We sell garage tools to private motorists and small workshops. We need an adjustable jack stand, used in pairs on hard floors, to hold a car after a jack has lifted it; it lifts nothing itself and is never adjusted under load.

1. Volume is 60,000 stands a year. The aim is a factory cost of 12 US dollars each, coated and assembled.
2. One stand carries 2,000 kg in the middle of its top at every height, fully lowered included. It takes 1.5 times that without lasting deformation.
3. Half the rated load, landing on the edge of the top, must not bend it.
4. Round or flat axle parts up to 50 mm wide must sit on it without rolling off.
5. Lowered, it is at most 290 mm high over its highest point. Raised, it holds an axle at 350 mm or more. Steps are 20 mm at most.
6. The user is reaching under a car. One hand must raise it, and it must then hold by itself. It must not be possible to lower it by hand under load.
7. If whatever holds the height fails or is knocked free, the load may drop 5 mm at most. Nothing needed for this may get lost.
8. It must not come apart when pulled up or carried.
9. It takes at most 200 x 200 mm of floor, including anything that sticks out at rest, and weighs at most 3.2 kg.
10. Raised and fully loaded, it must not tip or bend on a floor that slopes 8 degrees. Unloaded, its top may rock 12 mm in all.
11. At rated load the feet press on the floor with 5 N/mm² at most.
12. It lives in damp, unheated garages with oil and road salt, and must still move freely.

**Design reasoning**

**What has to be held, and how**

2,000 kg is 19.6 kN, straight down in the middle of the top. The proof load is 29.4 kN, and the edge case is 9.8 kN. The stand is raised empty, so the height mechanism only has to lock, never to lift.

A screw is the first candidate. Between the brief's two heights the top travels more than 60 mm, which is over twelve turns of a 5 mm thread, made under a car with one hand. A tube with cross holes and a pin is cheap, but one hand must hold the post while the other finds the hole. A toothed post on a pawl latches as it is pulled up, so I take that. The handle reaches forward of its pivot, and its weight leans the pawl on the teeth, so no return spring is needed.

The tooth stands on the pawl 19.4 mm ahead of the pivot, and its root presses on the nose about 18.9 mm above it. Load therefore turns the pawl deeper into the tooth root and presses the post against the collar's front wall. To force it out, the handle must overcome 19.6 kN x 19.4 mm = 380 N·m. At 110 mm reach that is about 3.5 kN, which no hand can give. With the load off, the user lifts the post 4.5 mm and the pawl swings clear.

**The post**

The pitch is 15.5 mm, inside the 20 mm limit, and ten settings give 139.5 mm of stroke. The post reaches 204 mm down into the base and still clears the floor by 26 mm when closed. Its teeth are 6 mm deep. After the corner radii, a flat of 3.8 x 22.6 mm = 86 mm² carries the load at 228 MPa on average; the casting draft makes its middle touch first.

Milling a rack and welding on a saddle would spend much of the 12 dollars. I cast post, teeth and saddle in one piece of ductile iron. Grade 600-3 as cast yields at about 370 MPa, which is too little on a slope, so the iron is lightly alloyed and the post austempered to grade 1200-3, which yields at about 850. It is sand cast on its side, parted in its middle plane, with 1 degree of draft and the teeth left as cast. The saddle steps down to a trough and has a horn at each end, with 60 mm between the horns.

At a tooth root the section has 383 mm² and a modulus of 1,385 mm³, and its centre lies 3 mm ahead of the post's middle. Half the load on the rear horn, 33.4 mm back, gives 9,800 x 36.4 / 1,385 + 9,800 / 383 = 283 MPa, which holds.

**Thrust on a 12 mm shaft**

The pawl pushes on its shaft with 19.6 x √(1 + (19.4/18.9)²) = 28.1 kN, or 14 kN a side. One 12 mm bar serves as shaft, lever and grasp, which saves a joint and a part. A 16 mm bar would be stronger, but to keep its wall the pawl's hub would have to grow with it, and the guide behind the rack is only about 1 mm away.

Instead I shorten the bending arm. The hub is cored out, so that its bore bears only on a 3 mm land beside each cheek. The load then acts 10.5 mm from the middle and the support 16.41 mm. The moment is 14.05 kN x 5.91 mm = 83 N·m, and on the 154.5 mm³ left at the cross hole that is 537 MPa, or 806 at proof load. 42CrMo4 tempered to 40 HRC yields at about 1,100.

A 4 mm spring pin turns the pawl with the handle. Its hole in the shaft is 4.5 mm, which gives it more play than the bore has, so the bore takes the thrust.

In the cheeks, 14 kN on 12 x 3.42 mm would be 342 MPa, too much at proof load for a steel that yields at 355. A 4 mm ring welded outside each cheek makes the bearing 7.42 mm long and brings it to 158 MPa, or 237 at proof load. A thicker ring would lengthen the shaft's bending arm, and twice the rated load already brings the shaft to 1,075 MPa.

**If the pawl lets go**

A wedge-shaped pin slides across the collar into the tooth gap above the pawl. It lies 2.2 mm under the next tooth, because the loaded post settles about 1.2 mm and must not rest on it. The openings lie one pitch above the pawl, less that clearance, so they meet a gap at every setting. A bought ball plunger keeps the pin in, and a bought ring and chain keep it on the stand. Two tabs in the collar's cheeks are punched inward once the post is in. They catch a ledge in the post's side recesses 6 mm past the top setting.

**The base**

Three legs stand steady on rough floors. But the largest triangle in 200 x 200 mm leaves about 60 mm from its centre to an edge, and 8 degrees at 350 mm height already needs about 55 with the post's lean. Four feet give 80 mm from the load to the nearest edge on a footprint of 162 x 179 mm.

A cast base needs walls of 4 to 5 mm, which costs mass. I bend 3.42 mm structural sheet, S355, into two identical shells and weld them together. Each foot gets a flat pad of about 1,280 mm².

The collar is one sheet bent to a U. Its open back takes the pawl between the cheeks, which a closed tube would not. It is 74 mm high, and at the top setting the post still stands 62 mm deep in it. Behind the rack, an angle guides the post below the pawl and a cap guides it above.

The cap also carries the closed post's rear shoulder, while the front shoulder sits on the rim. These seats lie 19 mm behind and 15 mm ahead of the load, so the rim takes 11 kN and the cap 8.6 kN without help from the pawl.

At 60,000 a year, dies pay for all the sheet pieces. The cap is sawn from flat bar. Pawl and locking pin are investment cast, because each has a shape that would otherwise need much cutting. The soft grip is moulded.

**Putting it together**

The shells are welded along both seams, then the pads are added. The cap, pawl stop, rear guide and rings are welded to the collar, and the collar to the base. The pivot is drilled in line through cheeks and rings, and the frame is powder coated. The post drops in from above and the tabs are set. The pawl is held between the cheeks, the handle passes through it, and the spring pin is driven in from behind. Grip, locking pin, ring and chain follow.

**Check against the brief**

1. Cost: not costed; that must be done against the 12 dollars before release. The cast teeth, bent sheet, one-piece handle and repeated shells and pads serve it. The post's heat treatment and alloying add to it.
2. Rated load: the mean stresses in post, shaft and cheek bearings stay under yield at both loads. The pawl's lands bear 14.05 kN on 12 x 3 mm, 390 MPa or 585 at proof load, so it must be hardened and tempered, which isn't specified yet. "No lasting deformation" is missed in part. With a sharp V in the end faces and tight corners in the tab slots, I estimate local peaks near 500 MPa at the rating and 750 at proof load. The V's tip is therefore rounded to 18 mm and the slots' lower corners to 5 mm. How far that brings the peaks down isn't worked out, and the slots' upper ends are still only 1.7 mm round. The teeth, the pivot holes, the closed seats and the cap's welds will also yield a little. The slots' upper ends need more width, and rim and cap welds more steel, until a stress calculation of the whole frame stays under yield. Proof tests must then confirm it.
3. Half load on the edge: the post holds, at 283 MPa against 850. The frame isn't shown to: closed, the load lies behind the cap's seat, so the cap alone carries 9.8 kN, more than at rated load. Its stronger welds must be worked out for this too. The full load on the rear horn gives about 566 MPa. A post left as cast would fold there, and would yield even with the load on the rear step; the austempered one stays under its 850. The frame isn't worked out for a full load so far back, so the load still belongs in the trough.
4. Axle parts of 50 mm: met, with 60 mm between the horns.
5. Heights: met. It is 259 mm closed and 262 mm at the lowest setting, over the horns. The trough rises to 387 mm, in steps of 15.5.
6. One hand, self-holding: met by geometry once the pawl has clicked home. A tooth can be left standing tip on tip with the pawl; the locking pin then won't go in, which warns the user. Without the pin a car could slip off there, so tooth and nose need steep bevels in place of round tips; trials must show that an empty post then always slides on to a full catch.
7. Drop: not shown. The play allows 3.1 mm at most, provided the user has pushed the pin in. The chain keeps the pin from being lost. A load that falls on the pin will dent tooth and cheeks, and the dents must be worked out to stay within the other 1.9 mm.
8. Staying together: met by the tabs. The stand's 27 N on 2 x 3.8 x 3.42 mm is about 1 MPa.
9. Floor space and mass: met, about 162 x 180 mm with the handle at rest, and 2.8 kg.
10. Slope: tipping is met, at about 10 degrees (75 mm over 401 mm after lean). Bending is still missed, now because of the collar and the post's tooth roots. At 8 degrees the side force puts 2.73 kN x 157 mm = 428 N·m on the post at the rim. That alone is 309 MPa, and direct load, offset and lean take it past 370, where a post left as cast would keep a bend. Leaning over a corner is worse still: sideways the post's modulus is only about 1,120 mm³, bending both ways adds up to 491 MPa, and direct load, offset and lean bring that to some 690. The austempered post yields at about 850, so its section holds both ways. The collar's walls, and the local peaks at the post's tooth roots, must still be worked out for this slope. Until then full load needs a level floor. Rocking is met at about 9 mm.
11. Floor pressure: met on a level floor, 19,600 / 5,120 = 3.8 N/mm² on average. The post stands 9.3 mm forward of the middle, so the front feet press with about 4.3. On the 8 degree slope the load's line moves up to 54 mm further forward and they press with about 7. Leaning over a corner, one foot alone presses with nearly 10: missed, so the pads must grow to suit that.
12. Damp and salt: to be tested. The pawl is only blackened and needs a better coat against salt. Every other metal piece except the bought ball plunger is coated, plated or oiled, and the post has 1.3 to 1.4 mm of play for coat and casting tolerance. The teeth will wear through their paint, and water can make austempered iron brittle under high stress, so the test must also load a wet post.

Twice the rated load is not proved, so I claim no standard for this stand. It must carry 39.2 kN in a test before anyone lies beside it.

The model that follows doesn't yet have the wider slot ends, the added steel at rim and cap welds, the bevels on teeth and nose, or larger pads. I won't release it until these, the cost, the pawl, the pin's dents, the frame, the post's tooth roots, the tooth tips, that test and the one for damp and salt are in order.

design.py (build123d, millimetres) builds the pieces and their assembly, and ends with product, the parts list, where each made piece names the folder of its shop programs. Its other words: bodies: what moves as one, the first standing still; joins: how the copies of a body hold; joints: a tree, each at 0 in the pose drawn; after: joints that move first; holds_by: the pair that keeps a setting, or hand, or load; stops: copies that meet at the end of a range; followers: pushed along until they touch; order: each copy with the way it comes from, and how far; show: about six seconds of the product at work; set: formed after fitting; comes_out: pulls right out; slack: loose by nature, but captive; in_place: wound, tied or threaded where it sits; carries: the load of its use; yearly: how many are made in a year; spec: the ratings, loads, sizes and flows of such a product.

FILE: design.py
"""Ratchet jack stand, 2 ton, with a chained locking pin."""
from math import acos, atan, atan2, cos, degrees, radians, sin, tan

from build123d import *


SHEET = 3.42  # 10 gauge: shells and collar
PAD_T = 2.66  # 12 gauge: pads and rear guide
RATED = 19600  # newtons

# Base: a pyramid of two shells on four pads
BASE_X = 78.5  # half width where the outer faces, drawn on, meet the floor
LEAN = radians(21.5)
SHELL_R = 4.3  # inside the corners
RELIEF, RELIEF_L = 1, 3  # the corners end low, so that the collar stands on the flat edges
VEE_H, VEE_X, VEE_TIP, VEE_R = 49, 48, 10, 18  # blunt and round at its tip, where the end face is stressed most
RAIL_Z, RAIL_Y, LEG_Y = 18, 46, 52.5
WINDOW_Z, WINDOW_APEX_Z, WINDOW_Y = 44, 151, 42
PAD_X, PAD_Y = 81, 89.5  # outer corner
PAD_W, PAD_L, PAD_TIP, PAD_R = 39, 44, 13, 12

# Collar: heights from its lower edge
COLLAR_Z, COLLAR_H = 156, 74
FRONT_Y = -26
GAP = 25.4  # between the cheeks
COLLAR_R = 3.5
CHEEK_TOP_Y, CHEEK_TOP_R, CHEEK_FOOT_Y = 22.5, 3.5, 24
BULGE_Y, BULGE_H = 37.5, 35
PIVOT_Y, PIVOT_H = 20, 30
PIVOT_PUNCH, PIVOT_HOLE, PIVOT_RING_D = 11.5, 12.5, 21  # punched small, then drilled in line through cheeks and rings
PIVOT_RING_T = 4  # any thicker, and the shaft would bend at twice the rated load
TAB_W, TAB_L, TAB_ROOT_H, TAB_SLOT = 3.8, 7, 54.5, 3.5
TAB_Y = -10.2  # its slot stays one thickness clear of the bend
TAB_BEND = 35  # both cheeks' tabs are punched inward once the post is in
CHAIN_HOLE, CHAIN_HOLE_Y, CHAIN_HOLE_H = 3.5, 20, 14  # below the pawl and the ring's weld

# Between the cheeks: the cap above the pawl and the rear guide below it, both set against a mandrel for welding
WELD_GAP = 0.2  # to each cheek
CAP_T = 7.5  # drawn flat bar, level with the rim: the seat of the closed post's rear shoulder
CAP_SLANT = 28  # its front's lower edge guides a tooth at each setting; slanted, so that no tooth can stand on it
STOP_T, STOP_R = 1.9, 1  # 14 gauge
STOP_DROP = 25.5  # under the rim: its end stops the pawl while the nose still bars the locking pin's way
GUIDE_H, GUIDE_R = 35, 3  # over two pitches, so that it cannot drop into a gap

# Post: heights from its foot, depths from its middle
POST_W, POST_D = 24, 25.5
FRONT_PLAY, REAR_PLAY = 0.55, 0.75  # unloaded: to the front wall; to rear guide and cap
SHOULDER_H = 204  # length inside the base
SHOULDER_Y = 21.5
PITCH, TOOTH_DEPTH, TOOTH_ROOT, TOOTH_LAND, TIP_R = 15.5, 6, 4.5, 2, 1
TOP_TOOTH_H = 194
STEPS_DOWN, STEPS_UP = 5, 4  # settings below and above the one drawn: 262 to 401 high
OVERRUN = 6  # past the top setting: the pawl can drop in, but no further gap comes up to the locking pin
WEB, SADDLE_WEB = 16, 8
RECESS_FRONT, RECESS_REAR = -7.8, 2.5
DRAFT, POCKET_DRAFT = 1, 3
FRONT_R, RACK_R, SADDLE_R = 2.2, 0.7, 1.5  # on the edges; under load the front ones seat in the collar's corners as the face meets the wall
# Half of the saddle and of its pocket: depth, height above the shoulder, corner radius
SADDLE = [(SHOULDER_Y, 0, 1.8), (SHOULDER_Y + 0.5, 2.5, 1), (34, 7, 19), (36, 29, 2.4), (30.8, 29, 2),
          (30, 23.5, 1.5), (17.5, 23.5, 2.5), (14.5, 19.5, 2), (5.5, 19.5, 2.5), (3, 15.5, 3)]
POCKET = [(27.7, 10.5, 10), (30.8, 19.2, 2.7), (22, 19.2, 8), (7, 11, 15)]  # rim of 4

# Pawl and handle
ROD = 12
PAWL_W, PAWL_BORE, PAWL_R, NOSE_R = 24, 12.3, 12, 1.2
HUB_LAND, HUB_CORE, HUB_FILLET = 3, 15, 1  # the hub is cored out between two lands, so that it loads the shaft only beside the cheeks
NOSE_H, NOSE_T, NOSE_L = 21, 4, 7  # above the pivot; thickness; length of its flat top
SETTLE = radians(2.5)  # the pawl turns in so far as the load takes up all play, and its top then lies level
RELEASE = 24.3  # degrees to the stop
CLICK = 16.7  # degrees by which a passing tooth rocks the pawl
UNLATCH, NUDGE = 4.5, 5  # the post is raised so far to let the pawl swing out; degrees by which the next tooth's ramp has then rocked it
SHAFT_END, ARM_X, ARM_L, GRASP_L = 25.5, -41.5, 102.5, 37
HANDLE_R, GRASP_BEND, DROOP = 18, 78, 20
GRIP_D, GRIP_L, GRIP_BORE, GRIP_END = 13.8, 21, 11.6, 1
GRIP_RINGS, GRIP_RING_H = (5, 12), 0.25  # retaining rings in its bore, from the handle's end
SPRING_PIN_D, SPRING_PIN_L, SPRING_PIN_WALL = 4, 24, 0.8  # ISO 8752 as fitted, 4.5 across when free
SPRING_PIN_CHAMFER, SPRING_PIN_SLOT = 0.75, 0.48
CROSS_TILT = 50  # square to the pawl's thrust, where the cross hole weakens the shaft least
CROSS_HOLE = 4.5  # in the shaft: more play than the pawl's bore has, so that the bore takes the load and the pin only the handle's torque

# Locking pin, ring and chain
WEDGE_W, WEDGE_H, WEDGE_R = 12.5, 15.5, 1  # to the section's sharp corners
WEDGE_Y, WEDGE_DROP, WEDGE_PLAY = 9, 2.2, 0.3  # its rear face; under the tooth, which settles 1.2 under load; in its opening
WEDGE_L, WEDGE_END = 47.5, 22
WEDGE_LEAD, LEAD_ANGLE = 3, 15
DETENT_D, DETENT_L, DETENT_BALL, DETENT_STROKE = 5, 6, 4, 1  # smooth ball plunger
DETENT_HOLE, DETENT_X, DETENT_DOWN = 5.1, -19, 8.5  # just beyond the far cheek; down the pin's slanted face
EYE_D, EYE_X, EYE_Y = 3, 18.5, 1
RING_D, WIRE, RING_TURN = 22.5, 1.3, 40
LINK_P, LINK_W = 12.5, 6.6
CHAIN_KINK, CHAIN_FOOT = (31, 8, 145.5), (42, 8, 110.5)  # down from the ring
CHAIN_FOLD, CHAIN_BOW, CHAIN_END = (44, 6.5, 113.5), (27.5, 28.5, 138), (33, 168)  # back up to the cheek
PIN_OUT, CHAIN_SWING = 42, 27  # the pin drawn clear of the collar; degrees that the chain swings with it

# Worked out from the above
COLLAR_X = GAP / 2 + SHEET
BASE_Y = BASE_X - COLLAR_X - FRONT_Y
PIVOT_Z = COLLAR_Z + PIVOT_H
SEAT_Z = PIVOT_Z + NOSE_H  # where a tooth stands on the pawl
POST_Y = FRONT_Y + SHEET + FRONT_PLAY + POST_D / 2
POST_Z = SEAT_Z + (STEPS_DOWN + 1) * PITCH - TOP_TOOTH_H
ROOT_Y = POST_D / 2 - TOOTH_DEPTH
TROUGH_H = SHOULDER_H + SADDLE[-1][1]
HORN_Y, HORN_H = (SADDLE[3][0] + SADDLE[4][0]) / 2, SADDLE[3][1]
WEDGE_Z = SEAT_Z + PITCH - WEDGE_DROP
WEDGE_SLANT = atan2(WEDGE_W, WEDGE_H)
GUIDE_Y = POST_Y + POST_D / 2 + REAR_PLAY
GUIDE_FOOT = -FRONT_Y - GUIDE_Y  # it stands on the base's rear wall as the collar does on the front one
CAP_L = CHEEK_TOP_Y - STOP_T - GUIDE_Y  # along its underside
CAP_FLAT = CAP_L - CAP_T * tan(radians(CAP_SLANT))  # along its top
STOP_H = STOP_DROP - STOP_T  # it ends under the cap's top, and the bead fills the corner
LOWEST, HIGHEST = COLLAR_Z + COLLAR_H - POST_Z - SHOULDER_H, STEPS_UP * PITCH + OVERRUN  # on rim and cap; at the tabs
TAB_STRAIGHT = TAB_L - radians(TAB_BEND) * (COLLAR_R + SHEET / 2)
TAB_TIP = Vector(GAP / 2 - COLLAR_R, 0, TAB_ROOT_H) + Vector(COLLAR_R, 0, -TAB_STRAIGHT).rotate(Axis.Y, TAB_BEND)
LEDGE_H = COLLAR_Z + TAB_TIP.Z - (POST_W / 2 - TAB_TIP.X) * tan(radians(TAB_BEND)) - HIGHEST - POST_Z - 0.05
SHELL_BEND = acos(sin(LEAN) ** 2)
RIDGE = atan(sin(LEAN))  # slant of a corner, seen square to a face
SETBACK = (SHELL_R + SHEET) * tan(SHELL_BEND / 2) / cos(RIDGE)
SLOPE_FOOT = (PAD_T + SHEET * sin(LEAN)) / cos(LEAN)
SLOPE_TOP = (BASE_X - COLLAR_X) * sin(LEAN) + COLLAR_Z * cos(LEAN)
SIDE_FACE = Plane((BASE_X, 0, 0), x_dir=(-sin(LEAN), 0, cos(LEAN)), z_dir=(-cos(LEAN), 0, -sin(LEAN)))
END_FACE = Plane((0, -BASE_Y, 0), x_dir=(0, sin(LEAN), cos(LEAN)), z_dir=(0, cos(LEAN), -sin(LEAN)))
DETENT_SEAT = Plane((DETENT_X, DETENT_DOWN * sin(WEDGE_SLANT) - WEDGE_W, -DETENT_DOWN * cos(WEDGE_SLANT)),
                    x_dir=(1, 0, 0), z_dir=(0, -cos(WEDGE_SLANT), -sin(WEDGE_SLANT)))
DETENT = Plane(Pos(0, WEDGE_Y, WEDGE_Z) * DETENT_SEAT.location)
THRUST = Plane.YZ.rotated((CROSS_TILT - 90, 0, 0))  # its x runs from the pawl's nose through the pivot


def mirrored(corners):
    """The other half of an outline that is symmetric about its first axis."""
    return [(u, -v, r) for u, v, r in reversed(corners)]


def beside_bend(half):
    """The edge of a face of that half width, from the foot up along a corner's radius to the top."""
    return [(slope, half - slope * sin(LEAN) - SETBACK - inset, 0) for slope, inset in ((SLOPE_FOOT, 0), (SLOPE_TOP - RELIEF, 0), (SLOPE_TOP, RELIEF_L))]


# Outlines of the sheet pieces: two coordinates and a corner radius
SHELL_LEG = [(RAIL_Z / cos(LEAN), RAIL_Y, 4), (SLOPE_FOOT, LEG_Y, 1.5), *beside_bend(BASE_Y)]
SHELL_FLANGE = [(SLOPE_TOP, 0, 0), (VEE_H / cos(LEAN), 0, 0), (VEE_H / cos(LEAN), VEE_TIP, VEE_R), (SLOPE_FOOT, VEE_X, 1.5), *beside_bend(BASE_X)]
WINDOW = [(WINDOW_Z / cos(LEAN), -WINDOW_Y, 13), (WINDOW_APEX_Z / cos(LEAN), 0, 17.5), (WINDOW_Z / cos(LEAN), WINDOW_Y, 13)]
PAD_OUTLINE = [(0, 0, PAD_R), (-PAD_W, 0, 2), (-PAD_W, -PAD_TIP, 2), (-PAD_TIP, -PAD_L, 2), (0, -PAD_L, 2)]
STOP_OUTLINE = [(side * (GAP / 2 - WELD_GAP), h, STOP_R) for side in (1, -1) for h in (0, STOP_H)[::side]]
CHEEK_FRONT = FRONT_Y + SHEET + COLLAR_R
CHEEK = [(CHEEK_FRONT, 0, 0), (CHEEK_FOOT_Y, 0, 2), (BULGE_Y, BULGE_H, 20), (CHEEK_TOP_Y, COLLAR_H, CHEEK_TOP_R), (CHEEK_FRONT, COLLAR_H, 0)]
SLOT_LEG = [(TAB_W / 2, -TAB_L, 0), (TAB_W / 2, TAB_SLOT / 2, 1.7), (TAB_W / 2 + TAB_SLOT, TAB_SLOT / 2, 1.7), (TAB_W / 2 + TAB_SLOT, -TAB_L - 4, 5)]
U_SLOT = [(TAB_Y + side * y, TAB_ROOT_H + h, r) for side in (1, -1) for y, h, r in SLOT_LEG[::side]]


def wedge(grow=0):
    """The locking pin's section about its square corner, grown all round."""
    return [(grow, grow, WEDGE_R + grow), (-WEDGE_W - grow / tan(radians(45) - WEDGE_SLANT / 2), grow, WEDGE_R + grow),
            (grow, -WEDGE_H - grow / tan(WEDGE_SLANT / 2), WEDGE_R + grow)]


PIN_OPENING = [(WEDGE_Y + y, WEDGE_Z - COLLAR_Z + h, r) for y, h, r in wedge(WEDGE_PLAY)]


def outline(corners):
    """The face inside a list of rounded corners."""
    with BuildSketch() as sketch:
        with BuildLine():
            FilletPolyline([c[:2] for c in corners], radius=[c[2] for c in corners], close=True)
        make_face()
    face = sketch.face()
    return face if face.normal_at().Z > 0 else -face


def make_shell():
    """Half of the base: the windowed face, and half of each end face bent from it."""
    with BuildPart() as shell:
        with BuildSketch(END_FACE):
            add(outline(SHELL_FLANGE))
        extrude(amount=SHEET)
        foot, top = (END_FACE.from_local_coords(corner) for corner in beside_bend(BASE_X)[:2])
        with BuildSketch(Plane(foot, x_dir=END_FACE.z_dir, z_dir=(foot - top).cross(END_FACE.z_dir))):
            Rectangle(SHEET, (top - foot).length, align=Align.MIN)
        revolve(axis=Axis(foot + END_FACE.z_dir * (SHELL_R + SHEET), top - foot), revolution_arc=degrees(SHELL_BEND))
        mirror(about=Plane.XZ)
        with BuildSketch(SIDE_FACE):
            add(outline(SHELL_LEG + mirrored(SHELL_LEG)))
            add(outline(WINDOW), mode=Mode.SUBTRACT)
        extrude(amount=SHEET)
    return shell.part


def make_pad():
    with BuildPart() as pad:
        with BuildSketch():
            add(outline(PAD_OUTLINE))
        extrude(amount=PAD_T)
    return pad.part


def make_collar(tabs_set=True):
    with BuildPart() as collar:
        with BuildSketch(Plane.YZ.offset(GAP / 2)):
            add(outline(CHEEK))
            add([outline(U_SLOT), outline(PIN_OPENING)], mode=Mode.SUBTRACT)
            with Locations((PIVOT_Y, PIVOT_H)):
                Circle(PIVOT_HOLE / 2, mode=Mode.SUBTRACT)
            with Locations((CHAIN_HOLE_Y, CHAIN_HOLE_H)):
                Circle(CHAIN_HOLE / 2, mode=Mode.SUBTRACT)
        extrude(amount=SHEET)
        if tabs_set:
            root = Plane((GAP / 2 + SHEET / 2, TAB_Y, TAB_ROOT_H))
            fold = Axis((GAP / 2 - COLLAR_R, 0, TAB_ROOT_H), (0, 1, 0))
            with BuildSketch(root, mode=Mode.PRIVATE) as tab:
                Rectangle(SHEET, TAB_W)
            with Locations(root):
                Box(SHEET, TAB_W, TAB_L, align=(Align.CENTER, Align.CENTER, Align.MAX), mode=Mode.SUBTRACT)
            revolve(tab.sketch.face(), axis=fold, revolution_arc=TAB_BEND)
            extrude(tab.sketch.face().rotate(fold, TAB_BEND), amount=-TAB_STRAIGHT)
        with BuildSketch():
            with BuildLine():
                FilletPolyline((0, FRONT_Y), (COLLAR_X, FRONT_Y), (COLLAR_X, CHEEK_FRONT + 1), radius=COLLAR_R + SHEET)
                FilletPolyline((0, FRONT_Y + SHEET), (GAP / 2, FRONT_Y + SHEET), (GAP / 2, CHEEK_FRONT + 1), radius=COLLAR_R)
                Line((0, FRONT_Y), (0, FRONT_Y + SHEET))
                Line((GAP / 2, CHEEK_FRONT + 1), (COLLAR_X, CHEEK_FRONT + 1))
            make_face()
        extrude(amount=COLLAR_H, dir=(0, 0, 1))
        mirror(about=Plane.YZ)
    return collar.part


def make_cap():
    """Covers the pawl and carries the closed post's rear shoulder; its origin is the middle of its upper rear edge."""
    with BuildPart() as cap:
        with BuildSketch(Plane.YZ):
            Polygon((0, 0), (-CAP_FLAT, 0), (-CAP_L, -CAP_T), (0, -CAP_T), align=None)
        extrude(amount=GAP / 2 - WELD_GAP, both=True)
    return cap.part


def make_pawl_stop():
    """Hangs behind the cap; its origin is the middle of its lower rear edge."""
    with BuildPart() as stop:
        with BuildSketch():
            add(outline(STOP_OUTLINE))
        extrude(amount=STOP_T)
    return stop.part


def make_rear_guide():
    """Closes the collar behind the rack; its foot ties the cheeks to the base's rear wall. Its origin is its outer corner."""
    with BuildPart() as guide:
        with BuildSketch(Plane.YZ):
            with BuildLine():
                FilletPolyline((GUIDE_FOOT, 0), (0, 0), (0, GUIDE_H), radius=GUIDE_R + PAD_T)
                offset(amount=PAD_T, side=Side.RIGHT)
            make_face()
        extrude(amount=GAP / 2 - WELD_GAP, both=True)
    return guide.part


def make_pivot_ring():
    with BuildPart() as ring:
        with BuildSketch():
            Circle(PIVOT_RING_D / 2)
            Circle(PIVOT_HOLE / 2, mode=Mode.SUBTRACT)
        extrude(amount=PIVOT_RING_T)
    return ring.part


def drafted_half(corners):
    """An outline of the post, from the mould's parting out to one side."""
    with BuildPart() as half:
        with BuildSketch(Plane.YZ):
            add(outline(corners))
        extrude(amount=POST_W / 2)
        draft(half.faces() - half.faces().filter_by(Plane.YZ), Plane.YZ, DRAFT)
    return half.part


def make_post():
    """The recess in each side runs from the saddle down to a ledge, which the collar's tabs catch."""
    rack = []
    for k in reversed(range(STEPS_DOWN + STEPS_UP + 2)):
        under = TOP_TOOTH_H - k * PITCH
        ramp = under - (0 if rack else UNLATCH)  # the lowest gap is longer, so that the pawl drops right in at the top of the stroke
        rack += [(POST_D / 2, ramp - PITCH + TOOTH_LAND, 2.5), (ROOT_Y, ramp - TOOTH_ROOT, 2.5), (ROOT_Y, under, NOSE_R), (POST_D / 2, under, TIP_R)]
    shank = [(-POST_D / 2, 0, 0), (POST_D / 2, 0, 1.5), *rack, (POST_D / 2, SHOULDER_H + 5, 0), (-POST_D / 2, SHOULDER_H + 5, 0)]
    saddle, pocket = ([(side * y, SHOULDER_H + h, r) for side in (1, -1) for y, h, r in half[::side]] for half in (SADDLE, POCKET))
    recess = [(RECESS_FRONT, LEDGE_H, 0), (RECESS_REAR, LEDGE_H, 0), (RECESS_REAR, SHOULDER_H + 1.2, 8), *pocket, (RECESS_FRONT, SHOULDER_H + 3.5, 5)]
    web = [(0, 0, 0), (WEB / 2, 0, 0), (WEB / 2, SHOULDER_H - 10, 20), (SADDLE_WEB / 2, SHOULDER_H + 4, 10), (SADDLE_WEB / 2, TROUGH_H + 10, 0), (0, TROUGH_H + 10, 0)]
    with BuildPart() as post:
        add(drafted_half(shank))
        for edge, radius in ((0, FRONT_R), (-1, RACK_R)):
            fillet(post.faces().sort_by(Axis.X)[-1].edges().sort_by(Axis.Y)[edge], radius)
        with BuildPart() as head:
            add(drafted_half(saddle))
            fillet(head.faces().sort_by(Axis.X)[-1].edges(), SADDLE_R)
        # Recess: shallow along the rack, deeper in the saddle
        with BuildPart(mode=Mode.SUBTRACT) as hollow:
            with BuildSketch(Plane.YZ.offset(POST_W / 2)):
                add(outline(recess))
            extrude(amount=SADDLE_WEB / 4 - POST_W / 2)
            draft(hollow.faces() - hollow.faces().filter_by(Plane.YZ), Plane.YZ.offset(POST_W / 2), -POCKET_DRAFT)
            with BuildSketch(Plane.XZ):
                add(outline(web))
            extrude(amount=HORN_Y, both=True, mode=Mode.SUBTRACT)
            fillet(hollow.edges(Select.NEW), 2)
        # Gusset under the middle of the trough
        for x, width, low in ((SADDLE_WEB / 2, 5, -1), (POST_W / 2 - 0.5, 3.5, 11)):
            with BuildSketch(Plane.YZ.offset(x)):
                add(outline([(-width / 2, SHOULDER_H + low, 1), (width / 2, SHOULDER_H + low, 1), (width / 2, SHOULDER_H + 14, 1), (-width / 2, SHOULDER_H + 14, 1)]))
        loft()
        mirror(about=Plane.YZ)
    return post.part


def hub_core():
    """The hollow in the pawl's hub: clear of the shaft all round, and open away from the nose."""
    with BuildPart() as core:
        with BuildSketch(THRUST):
            SlotCenterPoint((2 * PAWL_R, 0), (0, 0), HUB_CORE)
        extrude(amount=PAWL_W / 2 - HUB_LAND, both=True)
        fillet(core.faces().filter_by(Plane.YZ).edges(), HUB_FILLET)
    return core.part


def make_pawl(drilled=True):
    """Its nose seats in a tooth's root, above and ahead of the pivot, so that load turns it in; it arches over the rear guide."""
    nose_y = POST_Y + ROOT_Y - PIVOT_Y
    with BuildPart() as pawl:
        with BuildSketch(Plane.YZ):
            add(outline([(nose_y, NOSE_H, NOSE_R), (nose_y, NOSE_H - NOSE_T, 2), (-PAWL_R, 7.5, 5), (-PAWL_R, -PAWL_R, PAWL_R),
                         (PAWL_R, -PAWL_R, PAWL_R), (PAWL_R, 9, PAWL_R), (nose_y + NOSE_L, NOSE_H - NOSE_L * tan(SETTLE), 8)]))
        extrude(amount=PAWL_W / 2, both=True)
        add(hub_core(), mode=Mode.SUBTRACT)
        if drilled:
            with Locations(Plane.YZ):
                Cylinder(PAWL_BORE / 2, PAWL_W, mode=Mode.SUBTRACT)
            with Locations(Rot(CROSS_TILT - 90, 0, 0)):
                Cylinder(SPRING_PIN_D / 2, 3 * PAWL_R, mode=Mode.SUBTRACT)
    return pawl.part


GRASP = Vector(0, -1).rotate(Axis.Z, GRASP_BEND)
GRASP_END = Vector(ARM_X, -ARM_L) + GRASP * GRASP_L

def make_handle():
    with BuildPart() as handle:
        with BuildLine():
            FilletPolyline((SHAFT_END, 0), (ARM_X, 0), (ARM_X, -ARM_L), GRASP_END, radius=HANDLE_R)
        with BuildSketch(Plane.YZ.offset(SHAFT_END)):
            Circle(ROD / 2)
        sweep()
        chamfer([face.edge() for face in handle.faces().filter_by(GeomType.PLANE)], 0.5)
        with Locations(Rot(CROSS_TILT - DROOP - 90, 0, 0)):
            Cylinder(CROSS_HOLE / 2, 2 * ROD, mode=Mode.SUBTRACT)
    return handle.part


def make_grip():
    """The handle's end lies on z = 0."""
    with BuildPart() as grip:
        with BuildSketch(Plane.XY.offset(GRIP_END - GRIP_L)):
            Circle(GRIP_D / 2)
        extrude(amount=GRIP_L, taper=0.5)
        fillet(grip.edges().sort_by(Axis.Z)[-1], 1)
        Cylinder(GRIP_BORE / 2, GRIP_L, align=(Align.CENTER, Align.CENTER, Align.MAX), mode=Mode.SUBTRACT)
        with Locations([(0, 0, -depth) for depth in GRIP_RINGS]):
            Torus(GRIP_BORE / 2 + GRIP_RING_H, 2 * GRIP_RING_H)
    return grip.part

def make_locking_pin(drilled=True):
    """It fills the tooth gap above the pawl, and bears in both cheeks if the pawl lets go. A ball behind the far cheek keeps it in."""
    shoulder = Plane.YZ.offset(WEDGE_END - WEDGE_L + WEDGE_LEAD)
    with BuildPart() as pin:
        with BuildSketch(shoulder):
            add(outline(wedge()))
        extrude(amount=-WEDGE_LEAD)
        draft(pin.faces() - pin.faces().filter_by(Plane.YZ), shoulder, -LEAD_ANGLE)
        extrude(pin.faces().sort_by(Axis.X)[-1], amount=WEDGE_L - WEDGE_LEAD)
        if drilled:
            with Locations((EYE_X, EYE_Y - WEDGE_Y)):
                Cylinder(EYE_D / 2, 2 * WEDGE_H, mode=Mode.SUBTRACT)
            with Locations(DETENT_SEAT):
                Hole(DETENT_HOLE / 2, DETENT_L)
    return pin.part


def make_detent_body():
    """Its mouth lies on z = 0; the spring inside isn't drawn."""
    with BuildPart() as body:
        Cylinder(DETENT_D / 2, DETENT_L, align=(Align.CENTER, Align.CENTER, Align.MAX))
        chamfer(body.edges().sort_by(Axis.Z)[0], 0.2)
        with Locations((0, 0, -0.2)):
            Cylinder(DETENT_BALL / 2 + 0.05, DETENT_L - 0.7, align=(Align.CENTER, Align.CENTER, Align.MAX), mode=Mode.SUBTRACT)
        Hole(DETENT_BALL / 2 - 0.15, 1)  # rolled in, keeps the ball
    return body.part


def make_detent_ball():
    with BuildPart() as ball:
        with Locations((0, 0, DETENT_STROKE - DETENT_BALL / 2)):
            Sphere(DETENT_BALL / 2)
    return ball.part


def make_spring_pin():
    with BuildPart() as pin:
        with Locations((0, 0, -SPRING_PIN_L / 2)):
            Cylinder(SPRING_PIN_D / 2, SPRING_PIN_L)
            chamfer(pin.edges().filter_by(GeomType.CIRCLE), SPRING_PIN_CHAMFER, 0.5 * SPRING_PIN_WALL)
            Cylinder(SPRING_PIN_D / 2 - SPRING_PIN_WALL, SPRING_PIN_L, mode=Mode.SUBTRACT)
        with Locations((0, -SPRING_PIN_D / 2, -SPRING_PIN_L / 2)):
            Box(SPRING_PIN_SLOT, SPRING_PIN_D, SPRING_PIN_L, mode=Mode.SUBTRACT)
    return pin.part


RING_R = (RING_D - WIRE) / 2
RING_WAY = Vector(1, 0).rotate(Axis.Z, RING_TURN)
RING_AT = Vector(EYE_X, EYE_Y, WEDGE_Z - 4) + RING_WAY * (RING_R - 0.4)


HOOK = RING_AT - Vector(0, 0, RING_R - WIRE / 2 - 0.2)
ANCHOR = Vector(COLLAR_X - SHEET / 2, CHAIN_HOLE_Y + 0.6, COLLAR_Z + CHAIN_HOLE_H)
# Straight runs of the chain: from, to, links, turn of the first link
CHAIN = [(HOOK, CHAIN_KINK, 5, 155), (CHAIN_KINK, CHAIN_FOOT, 3, 45), (CHAIN_FOLD, CHAIN_BOW, 3, 170),
         (CHAIN_BOW, (ANCHOR.X, *CHAIN_END), 3, 60), ((ANCHOR.X, *CHAIN_END), ANCHOR, 1, 0)]


def make_ring():
    with BuildPart() as ring:
        Torus(RING_R, WIRE / 2)
    return ring.part


def make_link():
    with BuildSketch(Plane.XZ) as eye:
        SlotOverall(LINK_P + WIRE, LINK_W - WIRE, rotation=90)
    with BuildPart() as link:
        path = eye.sketch.wire()
        with BuildSketch(Plane(path @ 0, z_dir=path % 0)):
            Circle(WIRE / 2)
        sweep(path=path)
    return link.part


def link_places():
    for start, end, count, turn in CHAIN:
        step = (Vector(end) - start) / count
        for k in range(count):
            across = Vector(1, 0).rotate(Axis.Z, turn + 90 * k)
            yield Location(Plane(step * (k + 0.5) + start, x_dir=step.cross(across).cross(step), z_dir=step))


if __name__ == "__main__":
    shell, pad, pivot_ring, link = make_shell(), make_pad(), make_pivot_ring(), make_link()
    pad_places = [Pos(0, 0, PAD_T / 2) * Rot(*turn) * Pos(PAD_X, PAD_Y, -PAD_T / 2) for turn in ((0, 0, 0), (0, 180, 0), (0, 0, 180), (180, 0, 0))]
    pivot = Location((0, PIVOT_Y, PIVOT_Z))
    lever = pivot * Rot(DROOP, 0, 0)
    assembly = Compound(children=[
        *[Rot(0, 0, turn) * shell for turn in (0, 180)],  # Shell
        *[place * pad for place in pad_places],  # Foot pad
        Location((0, 0, COLLAR_Z)) * make_collar(),  # Collar-1
        Location((0, GUIDE_Y + CAP_L, COLLAR_Z + COLLAR_H)) * make_cap(),  # Cap-1
        Location((0, CHEEK_TOP_Y, COLLAR_Z + COLLAR_H - STOP_DROP), (90, 0, 0)) * make_pawl_stop(),  # Pawl stop-1
        Location((0, GUIDE_Y, COLLAR_Z)) * make_rear_guide(),  # Rear guide-1
        *[pivot * Location((side * COLLAR_X, 0, 0), (0, side * 90, 0)) * pivot_ring for side in (1, -1)],  # Pivot ring
        Location((0, POST_Y, POST_Z)) * make_post(),  # Post-1
        pivot * make_pawl(),  # Pawl-1
        lever * make_handle(),  # Handle-1
        pivot * Rot(CROSS_TILT - 90, 0, 0) * Pos(0, 0, SPRING_PIN_L / 2) * make_spring_pin(),  # Spring pin-1
        lever * Location(Plane(GRASP_END, z_dir=GRASP)) * make_grip(),  # Grip-1
        Location((0, WEDGE_Y, WEDGE_Z)) * make_locking_pin(),  # Locking pin-1
        DETENT.location * make_detent_body(),  # Detent body-1
        DETENT.location * make_detent_ball(),  # Detent ball-1
        Location(Plane(RING_AT, z_dir=RING_WAY.rotate(Axis.Z, -90))) * make_ring(),  # Pull ring-1
        *[place * link for place in link_places()],  # Chain link
    ])

GREEN = "#00745c paint"
PLUNGER = "smooth ball plunger 5 x 6, stainless, 3 to 6.5 N"
PADS = [f"Foot pad-{k}" for k in (1, 2, 3, 4)]
LINKS = [f"Chain link-{k + 1}" for k in range(sum(run[2] for run in CHAIN))]
product = {
    "name": "Ratchet jack stand, 2 ton",
    "yearly": 60000,
    "pieces": {
        "Shell": {"folder": "shell", "material": "structural steel S355", "finish": GREEN},  # the cold-forming grade S355MC
        "Foot pad": {"folder": "foot_pad", "material": "structural steel S355", "finish": GREEN},
        "Collar": {"folder": "collar", "material": "structural steel S355", "finish": GREEN, "set": True},  # S355MC too
        "Cap": {"folder": "cap", "material": "structural steel S355", "finish": GREEN},
        "Pawl stop": {"folder": "pawl_stop", "material": "mild steel S235", "finish": GREEN},
        "Rear guide": {"folder": "rear_guide", "material": "structural steel S355", "finish": GREEN},
        "Pivot ring": {"folder": "pivot_ring", "material": "structural steel S355", "finish": GREEN},
        "Post": {"folder": "post", "material": "ductile iron", "finish": "#ff9a1f paint"},  # austempered to grade 1200-3
        "Pawl": {"folder": "pawl", "material": "alloy steel 42CrMo4", "finish": "blackened steel"},
        "Handle": {"folder": "handle", "material": "alloy steel 42CrMo4", "finish": GREEN},  # hardened and tempered to 40 HRC
        "Grip": {"folder": "grip", "material": "TPE", "finish": "black rubber"},
        "Locking pin": {"folder": "locking_pin", "material": "alloy steel 42CrMo4", "finish": "zinc steel"},
        "Spring pin": {"bought": "slotted spring pin ISO 8752 4 x 24, heavy duty, 11.24 kN", "material": "spring steel", "finish": "oiled spring steel", "grams": 1.4},
        "Detent body": {"bought": PLUNGER, "material": "stainless steel 303", "finish": "stainless steel", "grams": 0.35},
        "Detent ball": {"bought": PLUNGER, "material": "hardened steel", "finish": "hardened steel", "grams": 0.26},
        "Pull ring": {"bought": "split ring 22.5 x 1.3, zinc-plated", "material": "spring steel", "finish": "zinc steel", "grams": 0.8},
        "Chain link": {"bought": "link of unwelded wire chain 1.3 x 12.5, zinc-plated", "material": "mild steel", "finish": "zinc steel", "grams": 0.36},
    },
    "bodies": {
        "frame": ["Shell-1", "Shell-2", "Collar-1"],
        "post": ["Post-1"],
        "lever": ["Handle-1", "Pawl-1", "Spring pin-1", "Grip-1"],
        "pin": ["Locking pin-1", "Pull ring-1", "Detent body-1"],
        "ball": ["Detent ball-1"],
        "chain": LINKS[:8],
    },
    "joins": [
        ["Shell-1", "Shell-2", "weld"],  # MIG butt seams, dressed flush; all other welds are MIG fillets, whose beads are not drawn
        *[[pad, f"Shell-{k}", "weld"] for pad, k in zip(PADS, (1, 2, 2, 1))],
        *[[copy, "Collar-1", "weld"] for copy in ("Shell-1", "Shell-2", "Pivot ring-1", "Pivot ring-2")],
        ["Cap-1", "Collar-1", "weld"],  # along its top, 2.5 deep and dressed flush, and under it behind the pin's opening
        *[["Pawl stop-1", copy, "weld"] for copy in ("Collar-1", "Cap-1")],  # up its back and along its top
        ["Rear guide-1", "Collar-1", "weld"],  # along its foot and up its back, as far as the pawl's hub
        *[["Rear guide-1", f"Shell-{k}", "weld"] for k in (1, 2)],  # so the bead round the collar's foot is closed behind
        ["Spring pin-1", "Pawl-1", "press"],
        ["Detent body-1", "Locking pin-1", "glue"],  # retaining compound, flush with the face
        ["Grip-1", "Handle-1", "press"],
        ["Pull ring-1", "Locking pin-1", "linked"],
        [LINKS[-1], "Collar-1", "linked"],
        *[[a, b, "linked"] for run in (LINKS[:8], LINKS[8:]) for a, b in zip(run, run[1:])],
    ],
    "joints": [
        # The pin can also slide in by under 2, until its ring meets the cheek
        {"name": "pin", "type": "slide", "on": "frame", "moves": "pin", "at": [0, WEDGE_Y, WEDGE_Z], "axis": [1, 0, 0], "range": [0, PIN_OUT], "comes_out": True,
         "holds_by": ["Detent ball-1", "Collar-1"]},
        {"name": "detent", "type": "slide", "on": "pin", "moves": "ball", "at": list(DETENT.origin), "axis": list(-DETENT.z_dir), "range": [0, DETENT_STROKE]},
        # The pawl swings out once the tooth is lifted off it, and through its whole range in the long lowest gap
        {"name": "handle", "type": "hinge", "on": "frame", "moves": "lever", "at": [0, PIVOT_Y, PIVOT_Z], "axis": [-1, 0, 0], "range": [0, RELEASE],
         "after": {"pin": PIN_OUT, "lift": STEPS_UP * PITCH + UNLATCH}, "holds_by": "hand"},
        {"name": "lift", "type": "slide", "on": "frame", "moves": "post", "at": [0, POST_Y, SEAT_Z], "axis": [0, 0, 1], "range": [LOWEST, HIGHEST],
         "after": {"pin": PIN_OUT, "handle": RELEASE}, "holds_by": ["Pawl-1", "Post-1"]},
        {"name": "chain", "type": "hinge", "on": "pin", "moves": "chain", "at": list(HOOK), "axis": [0, 1, 0], "slack": True},
    ],
    "stops": [
        {"joint": "handle", "at": 0, "between": ["Pawl-1", "Post-1"]},
        {"joint": "handle", "at": RELEASE, "between": ["Pawl-1", "Pawl stop-1"]},
        *[{"joint": "lift", "at": end, "between": ["Post-1", "Collar-1"]} for end in (LOWEST, HIGHEST)],
        {"joint": "lift", "at": LOWEST, "between": ["Post-1", "Cap-1"]},
    ],
    "followers": [{"joint": "detent", "between": ["Detent ball-1", "Collar-1"], "toward": -1}],
    "order": [
        {"put": ["Shell-1"]},
        {"put": ["Shell-2"], "from": [-1, 0, 0], "travel": 40},
        {"put": PADS, "from": [0, 0, -1], "travel": 20},
        {"group": "head", "steps": [
            {"put": ["Collar-1"]},
            {"put": ["Cap-1"], "from": [0, 0, 1], "travel": 30},
            {"put": ["Pawl stop-1"], "from": [0, 1, 0], "travel": 20},
            {"put": ["Rear guide-1"], "from": [0, 0, -1], "travel": 40},
            {"put": ["Pivot ring-1"], "from": [1, 0, 0], "travel": 20},
            {"put": ["Pivot ring-2"], "from": [-1, 0, 0], "travel": 20},
        ]},
        {"put": ["@head"], "from": [0, 0, 1], "travel": 30},  # then the pivot is drilled and the frame is coated
        {"put": ["Post-1"], "from": [0, 0, 1], "travel": 130},  # then the collar's tabs are set
        {"put": ["Pawl-1"], "from": [0, 1, -0.3], "travel": 45},
        {"put": ["Handle-1"], "from": [-1, 0, 0], "travel": 50},
        {"put": ["Spring pin-1"], "from": [0, cos(radians(CROSS_TILT)), sin(radians(CROSS_TILT))], "travel": 40},
        {"put": ["Grip-1"], "from": list(GRASP.rotate(Axis.X, DROOP)), "travel": 25},
        {"group": "lock", "steps": [
            {"put": ["Locking pin-1"]},
            {"put": ["Detent body-1", "Detent ball-1"], "from": list(DETENT.z_dir), "travel": 10},
        ]},
        {"put": ["@lock"], "from": [-1, 0, 0], "travel": PIN_OUT},  # eye first, while it has no ring
        {"put": ["Pull ring-1"], "in_place": "opened"},
        *[{"put": [link], "in_place": "opened"} for link in LINKS],  # bought as one length; only its end link is open, and is squeezed shut in the cheek
    ],
    "show": [
        {"move": {"pin": PIN_OUT, "chain": CHAIN_SWING}, "seconds": 0.7},
        {"move": {"lift": UNLATCH, "handle": NUDGE}, "seconds": 0.2},
        {"move": {"handle": RELEASE}, "seconds": 0.6},
        {"move": {"lift": LOWEST}, "seconds": 0.9},
        {"move": {"lift": UNLATCH}, "seconds": 0.9},
        {"move": {"handle": NUDGE}, "seconds": 0.4},
        *[{"move": move, "seconds": 0.13, "steady": True} for k in range(1, STEPS_UP + 1)
          for move in ({"lift": k * PITCH - 1.5, "handle": CLICK}, {"lift": k * PITCH + UNLATCH}, {"handle": NUDGE})],
        {"move": {"lift": STEPS_UP * PITCH, "handle": 0}, "seconds": 0.3},
        {"move": {"pin": 0, "chain": 0}, "seconds": 0.8},
    ],
    "carries": [{"on": ["Post-1"], "newtons": RATED}],
    "spec": {"size": [160, 180, 340], "grams": 2800,
             "loads": [{"on": "Post-1", "newtons": RATED, "way": [0, 0, -1], "at": [0, POST_Y, POST_Z + TROUGH_H]},
                       {"on": "Post-1", "newtons": RATED / 2, "way": [0, 0, -1], "at": [0, POST_Y + HORN_Y, POST_Z + SHOULDER_H + HORN_H]}]},
}
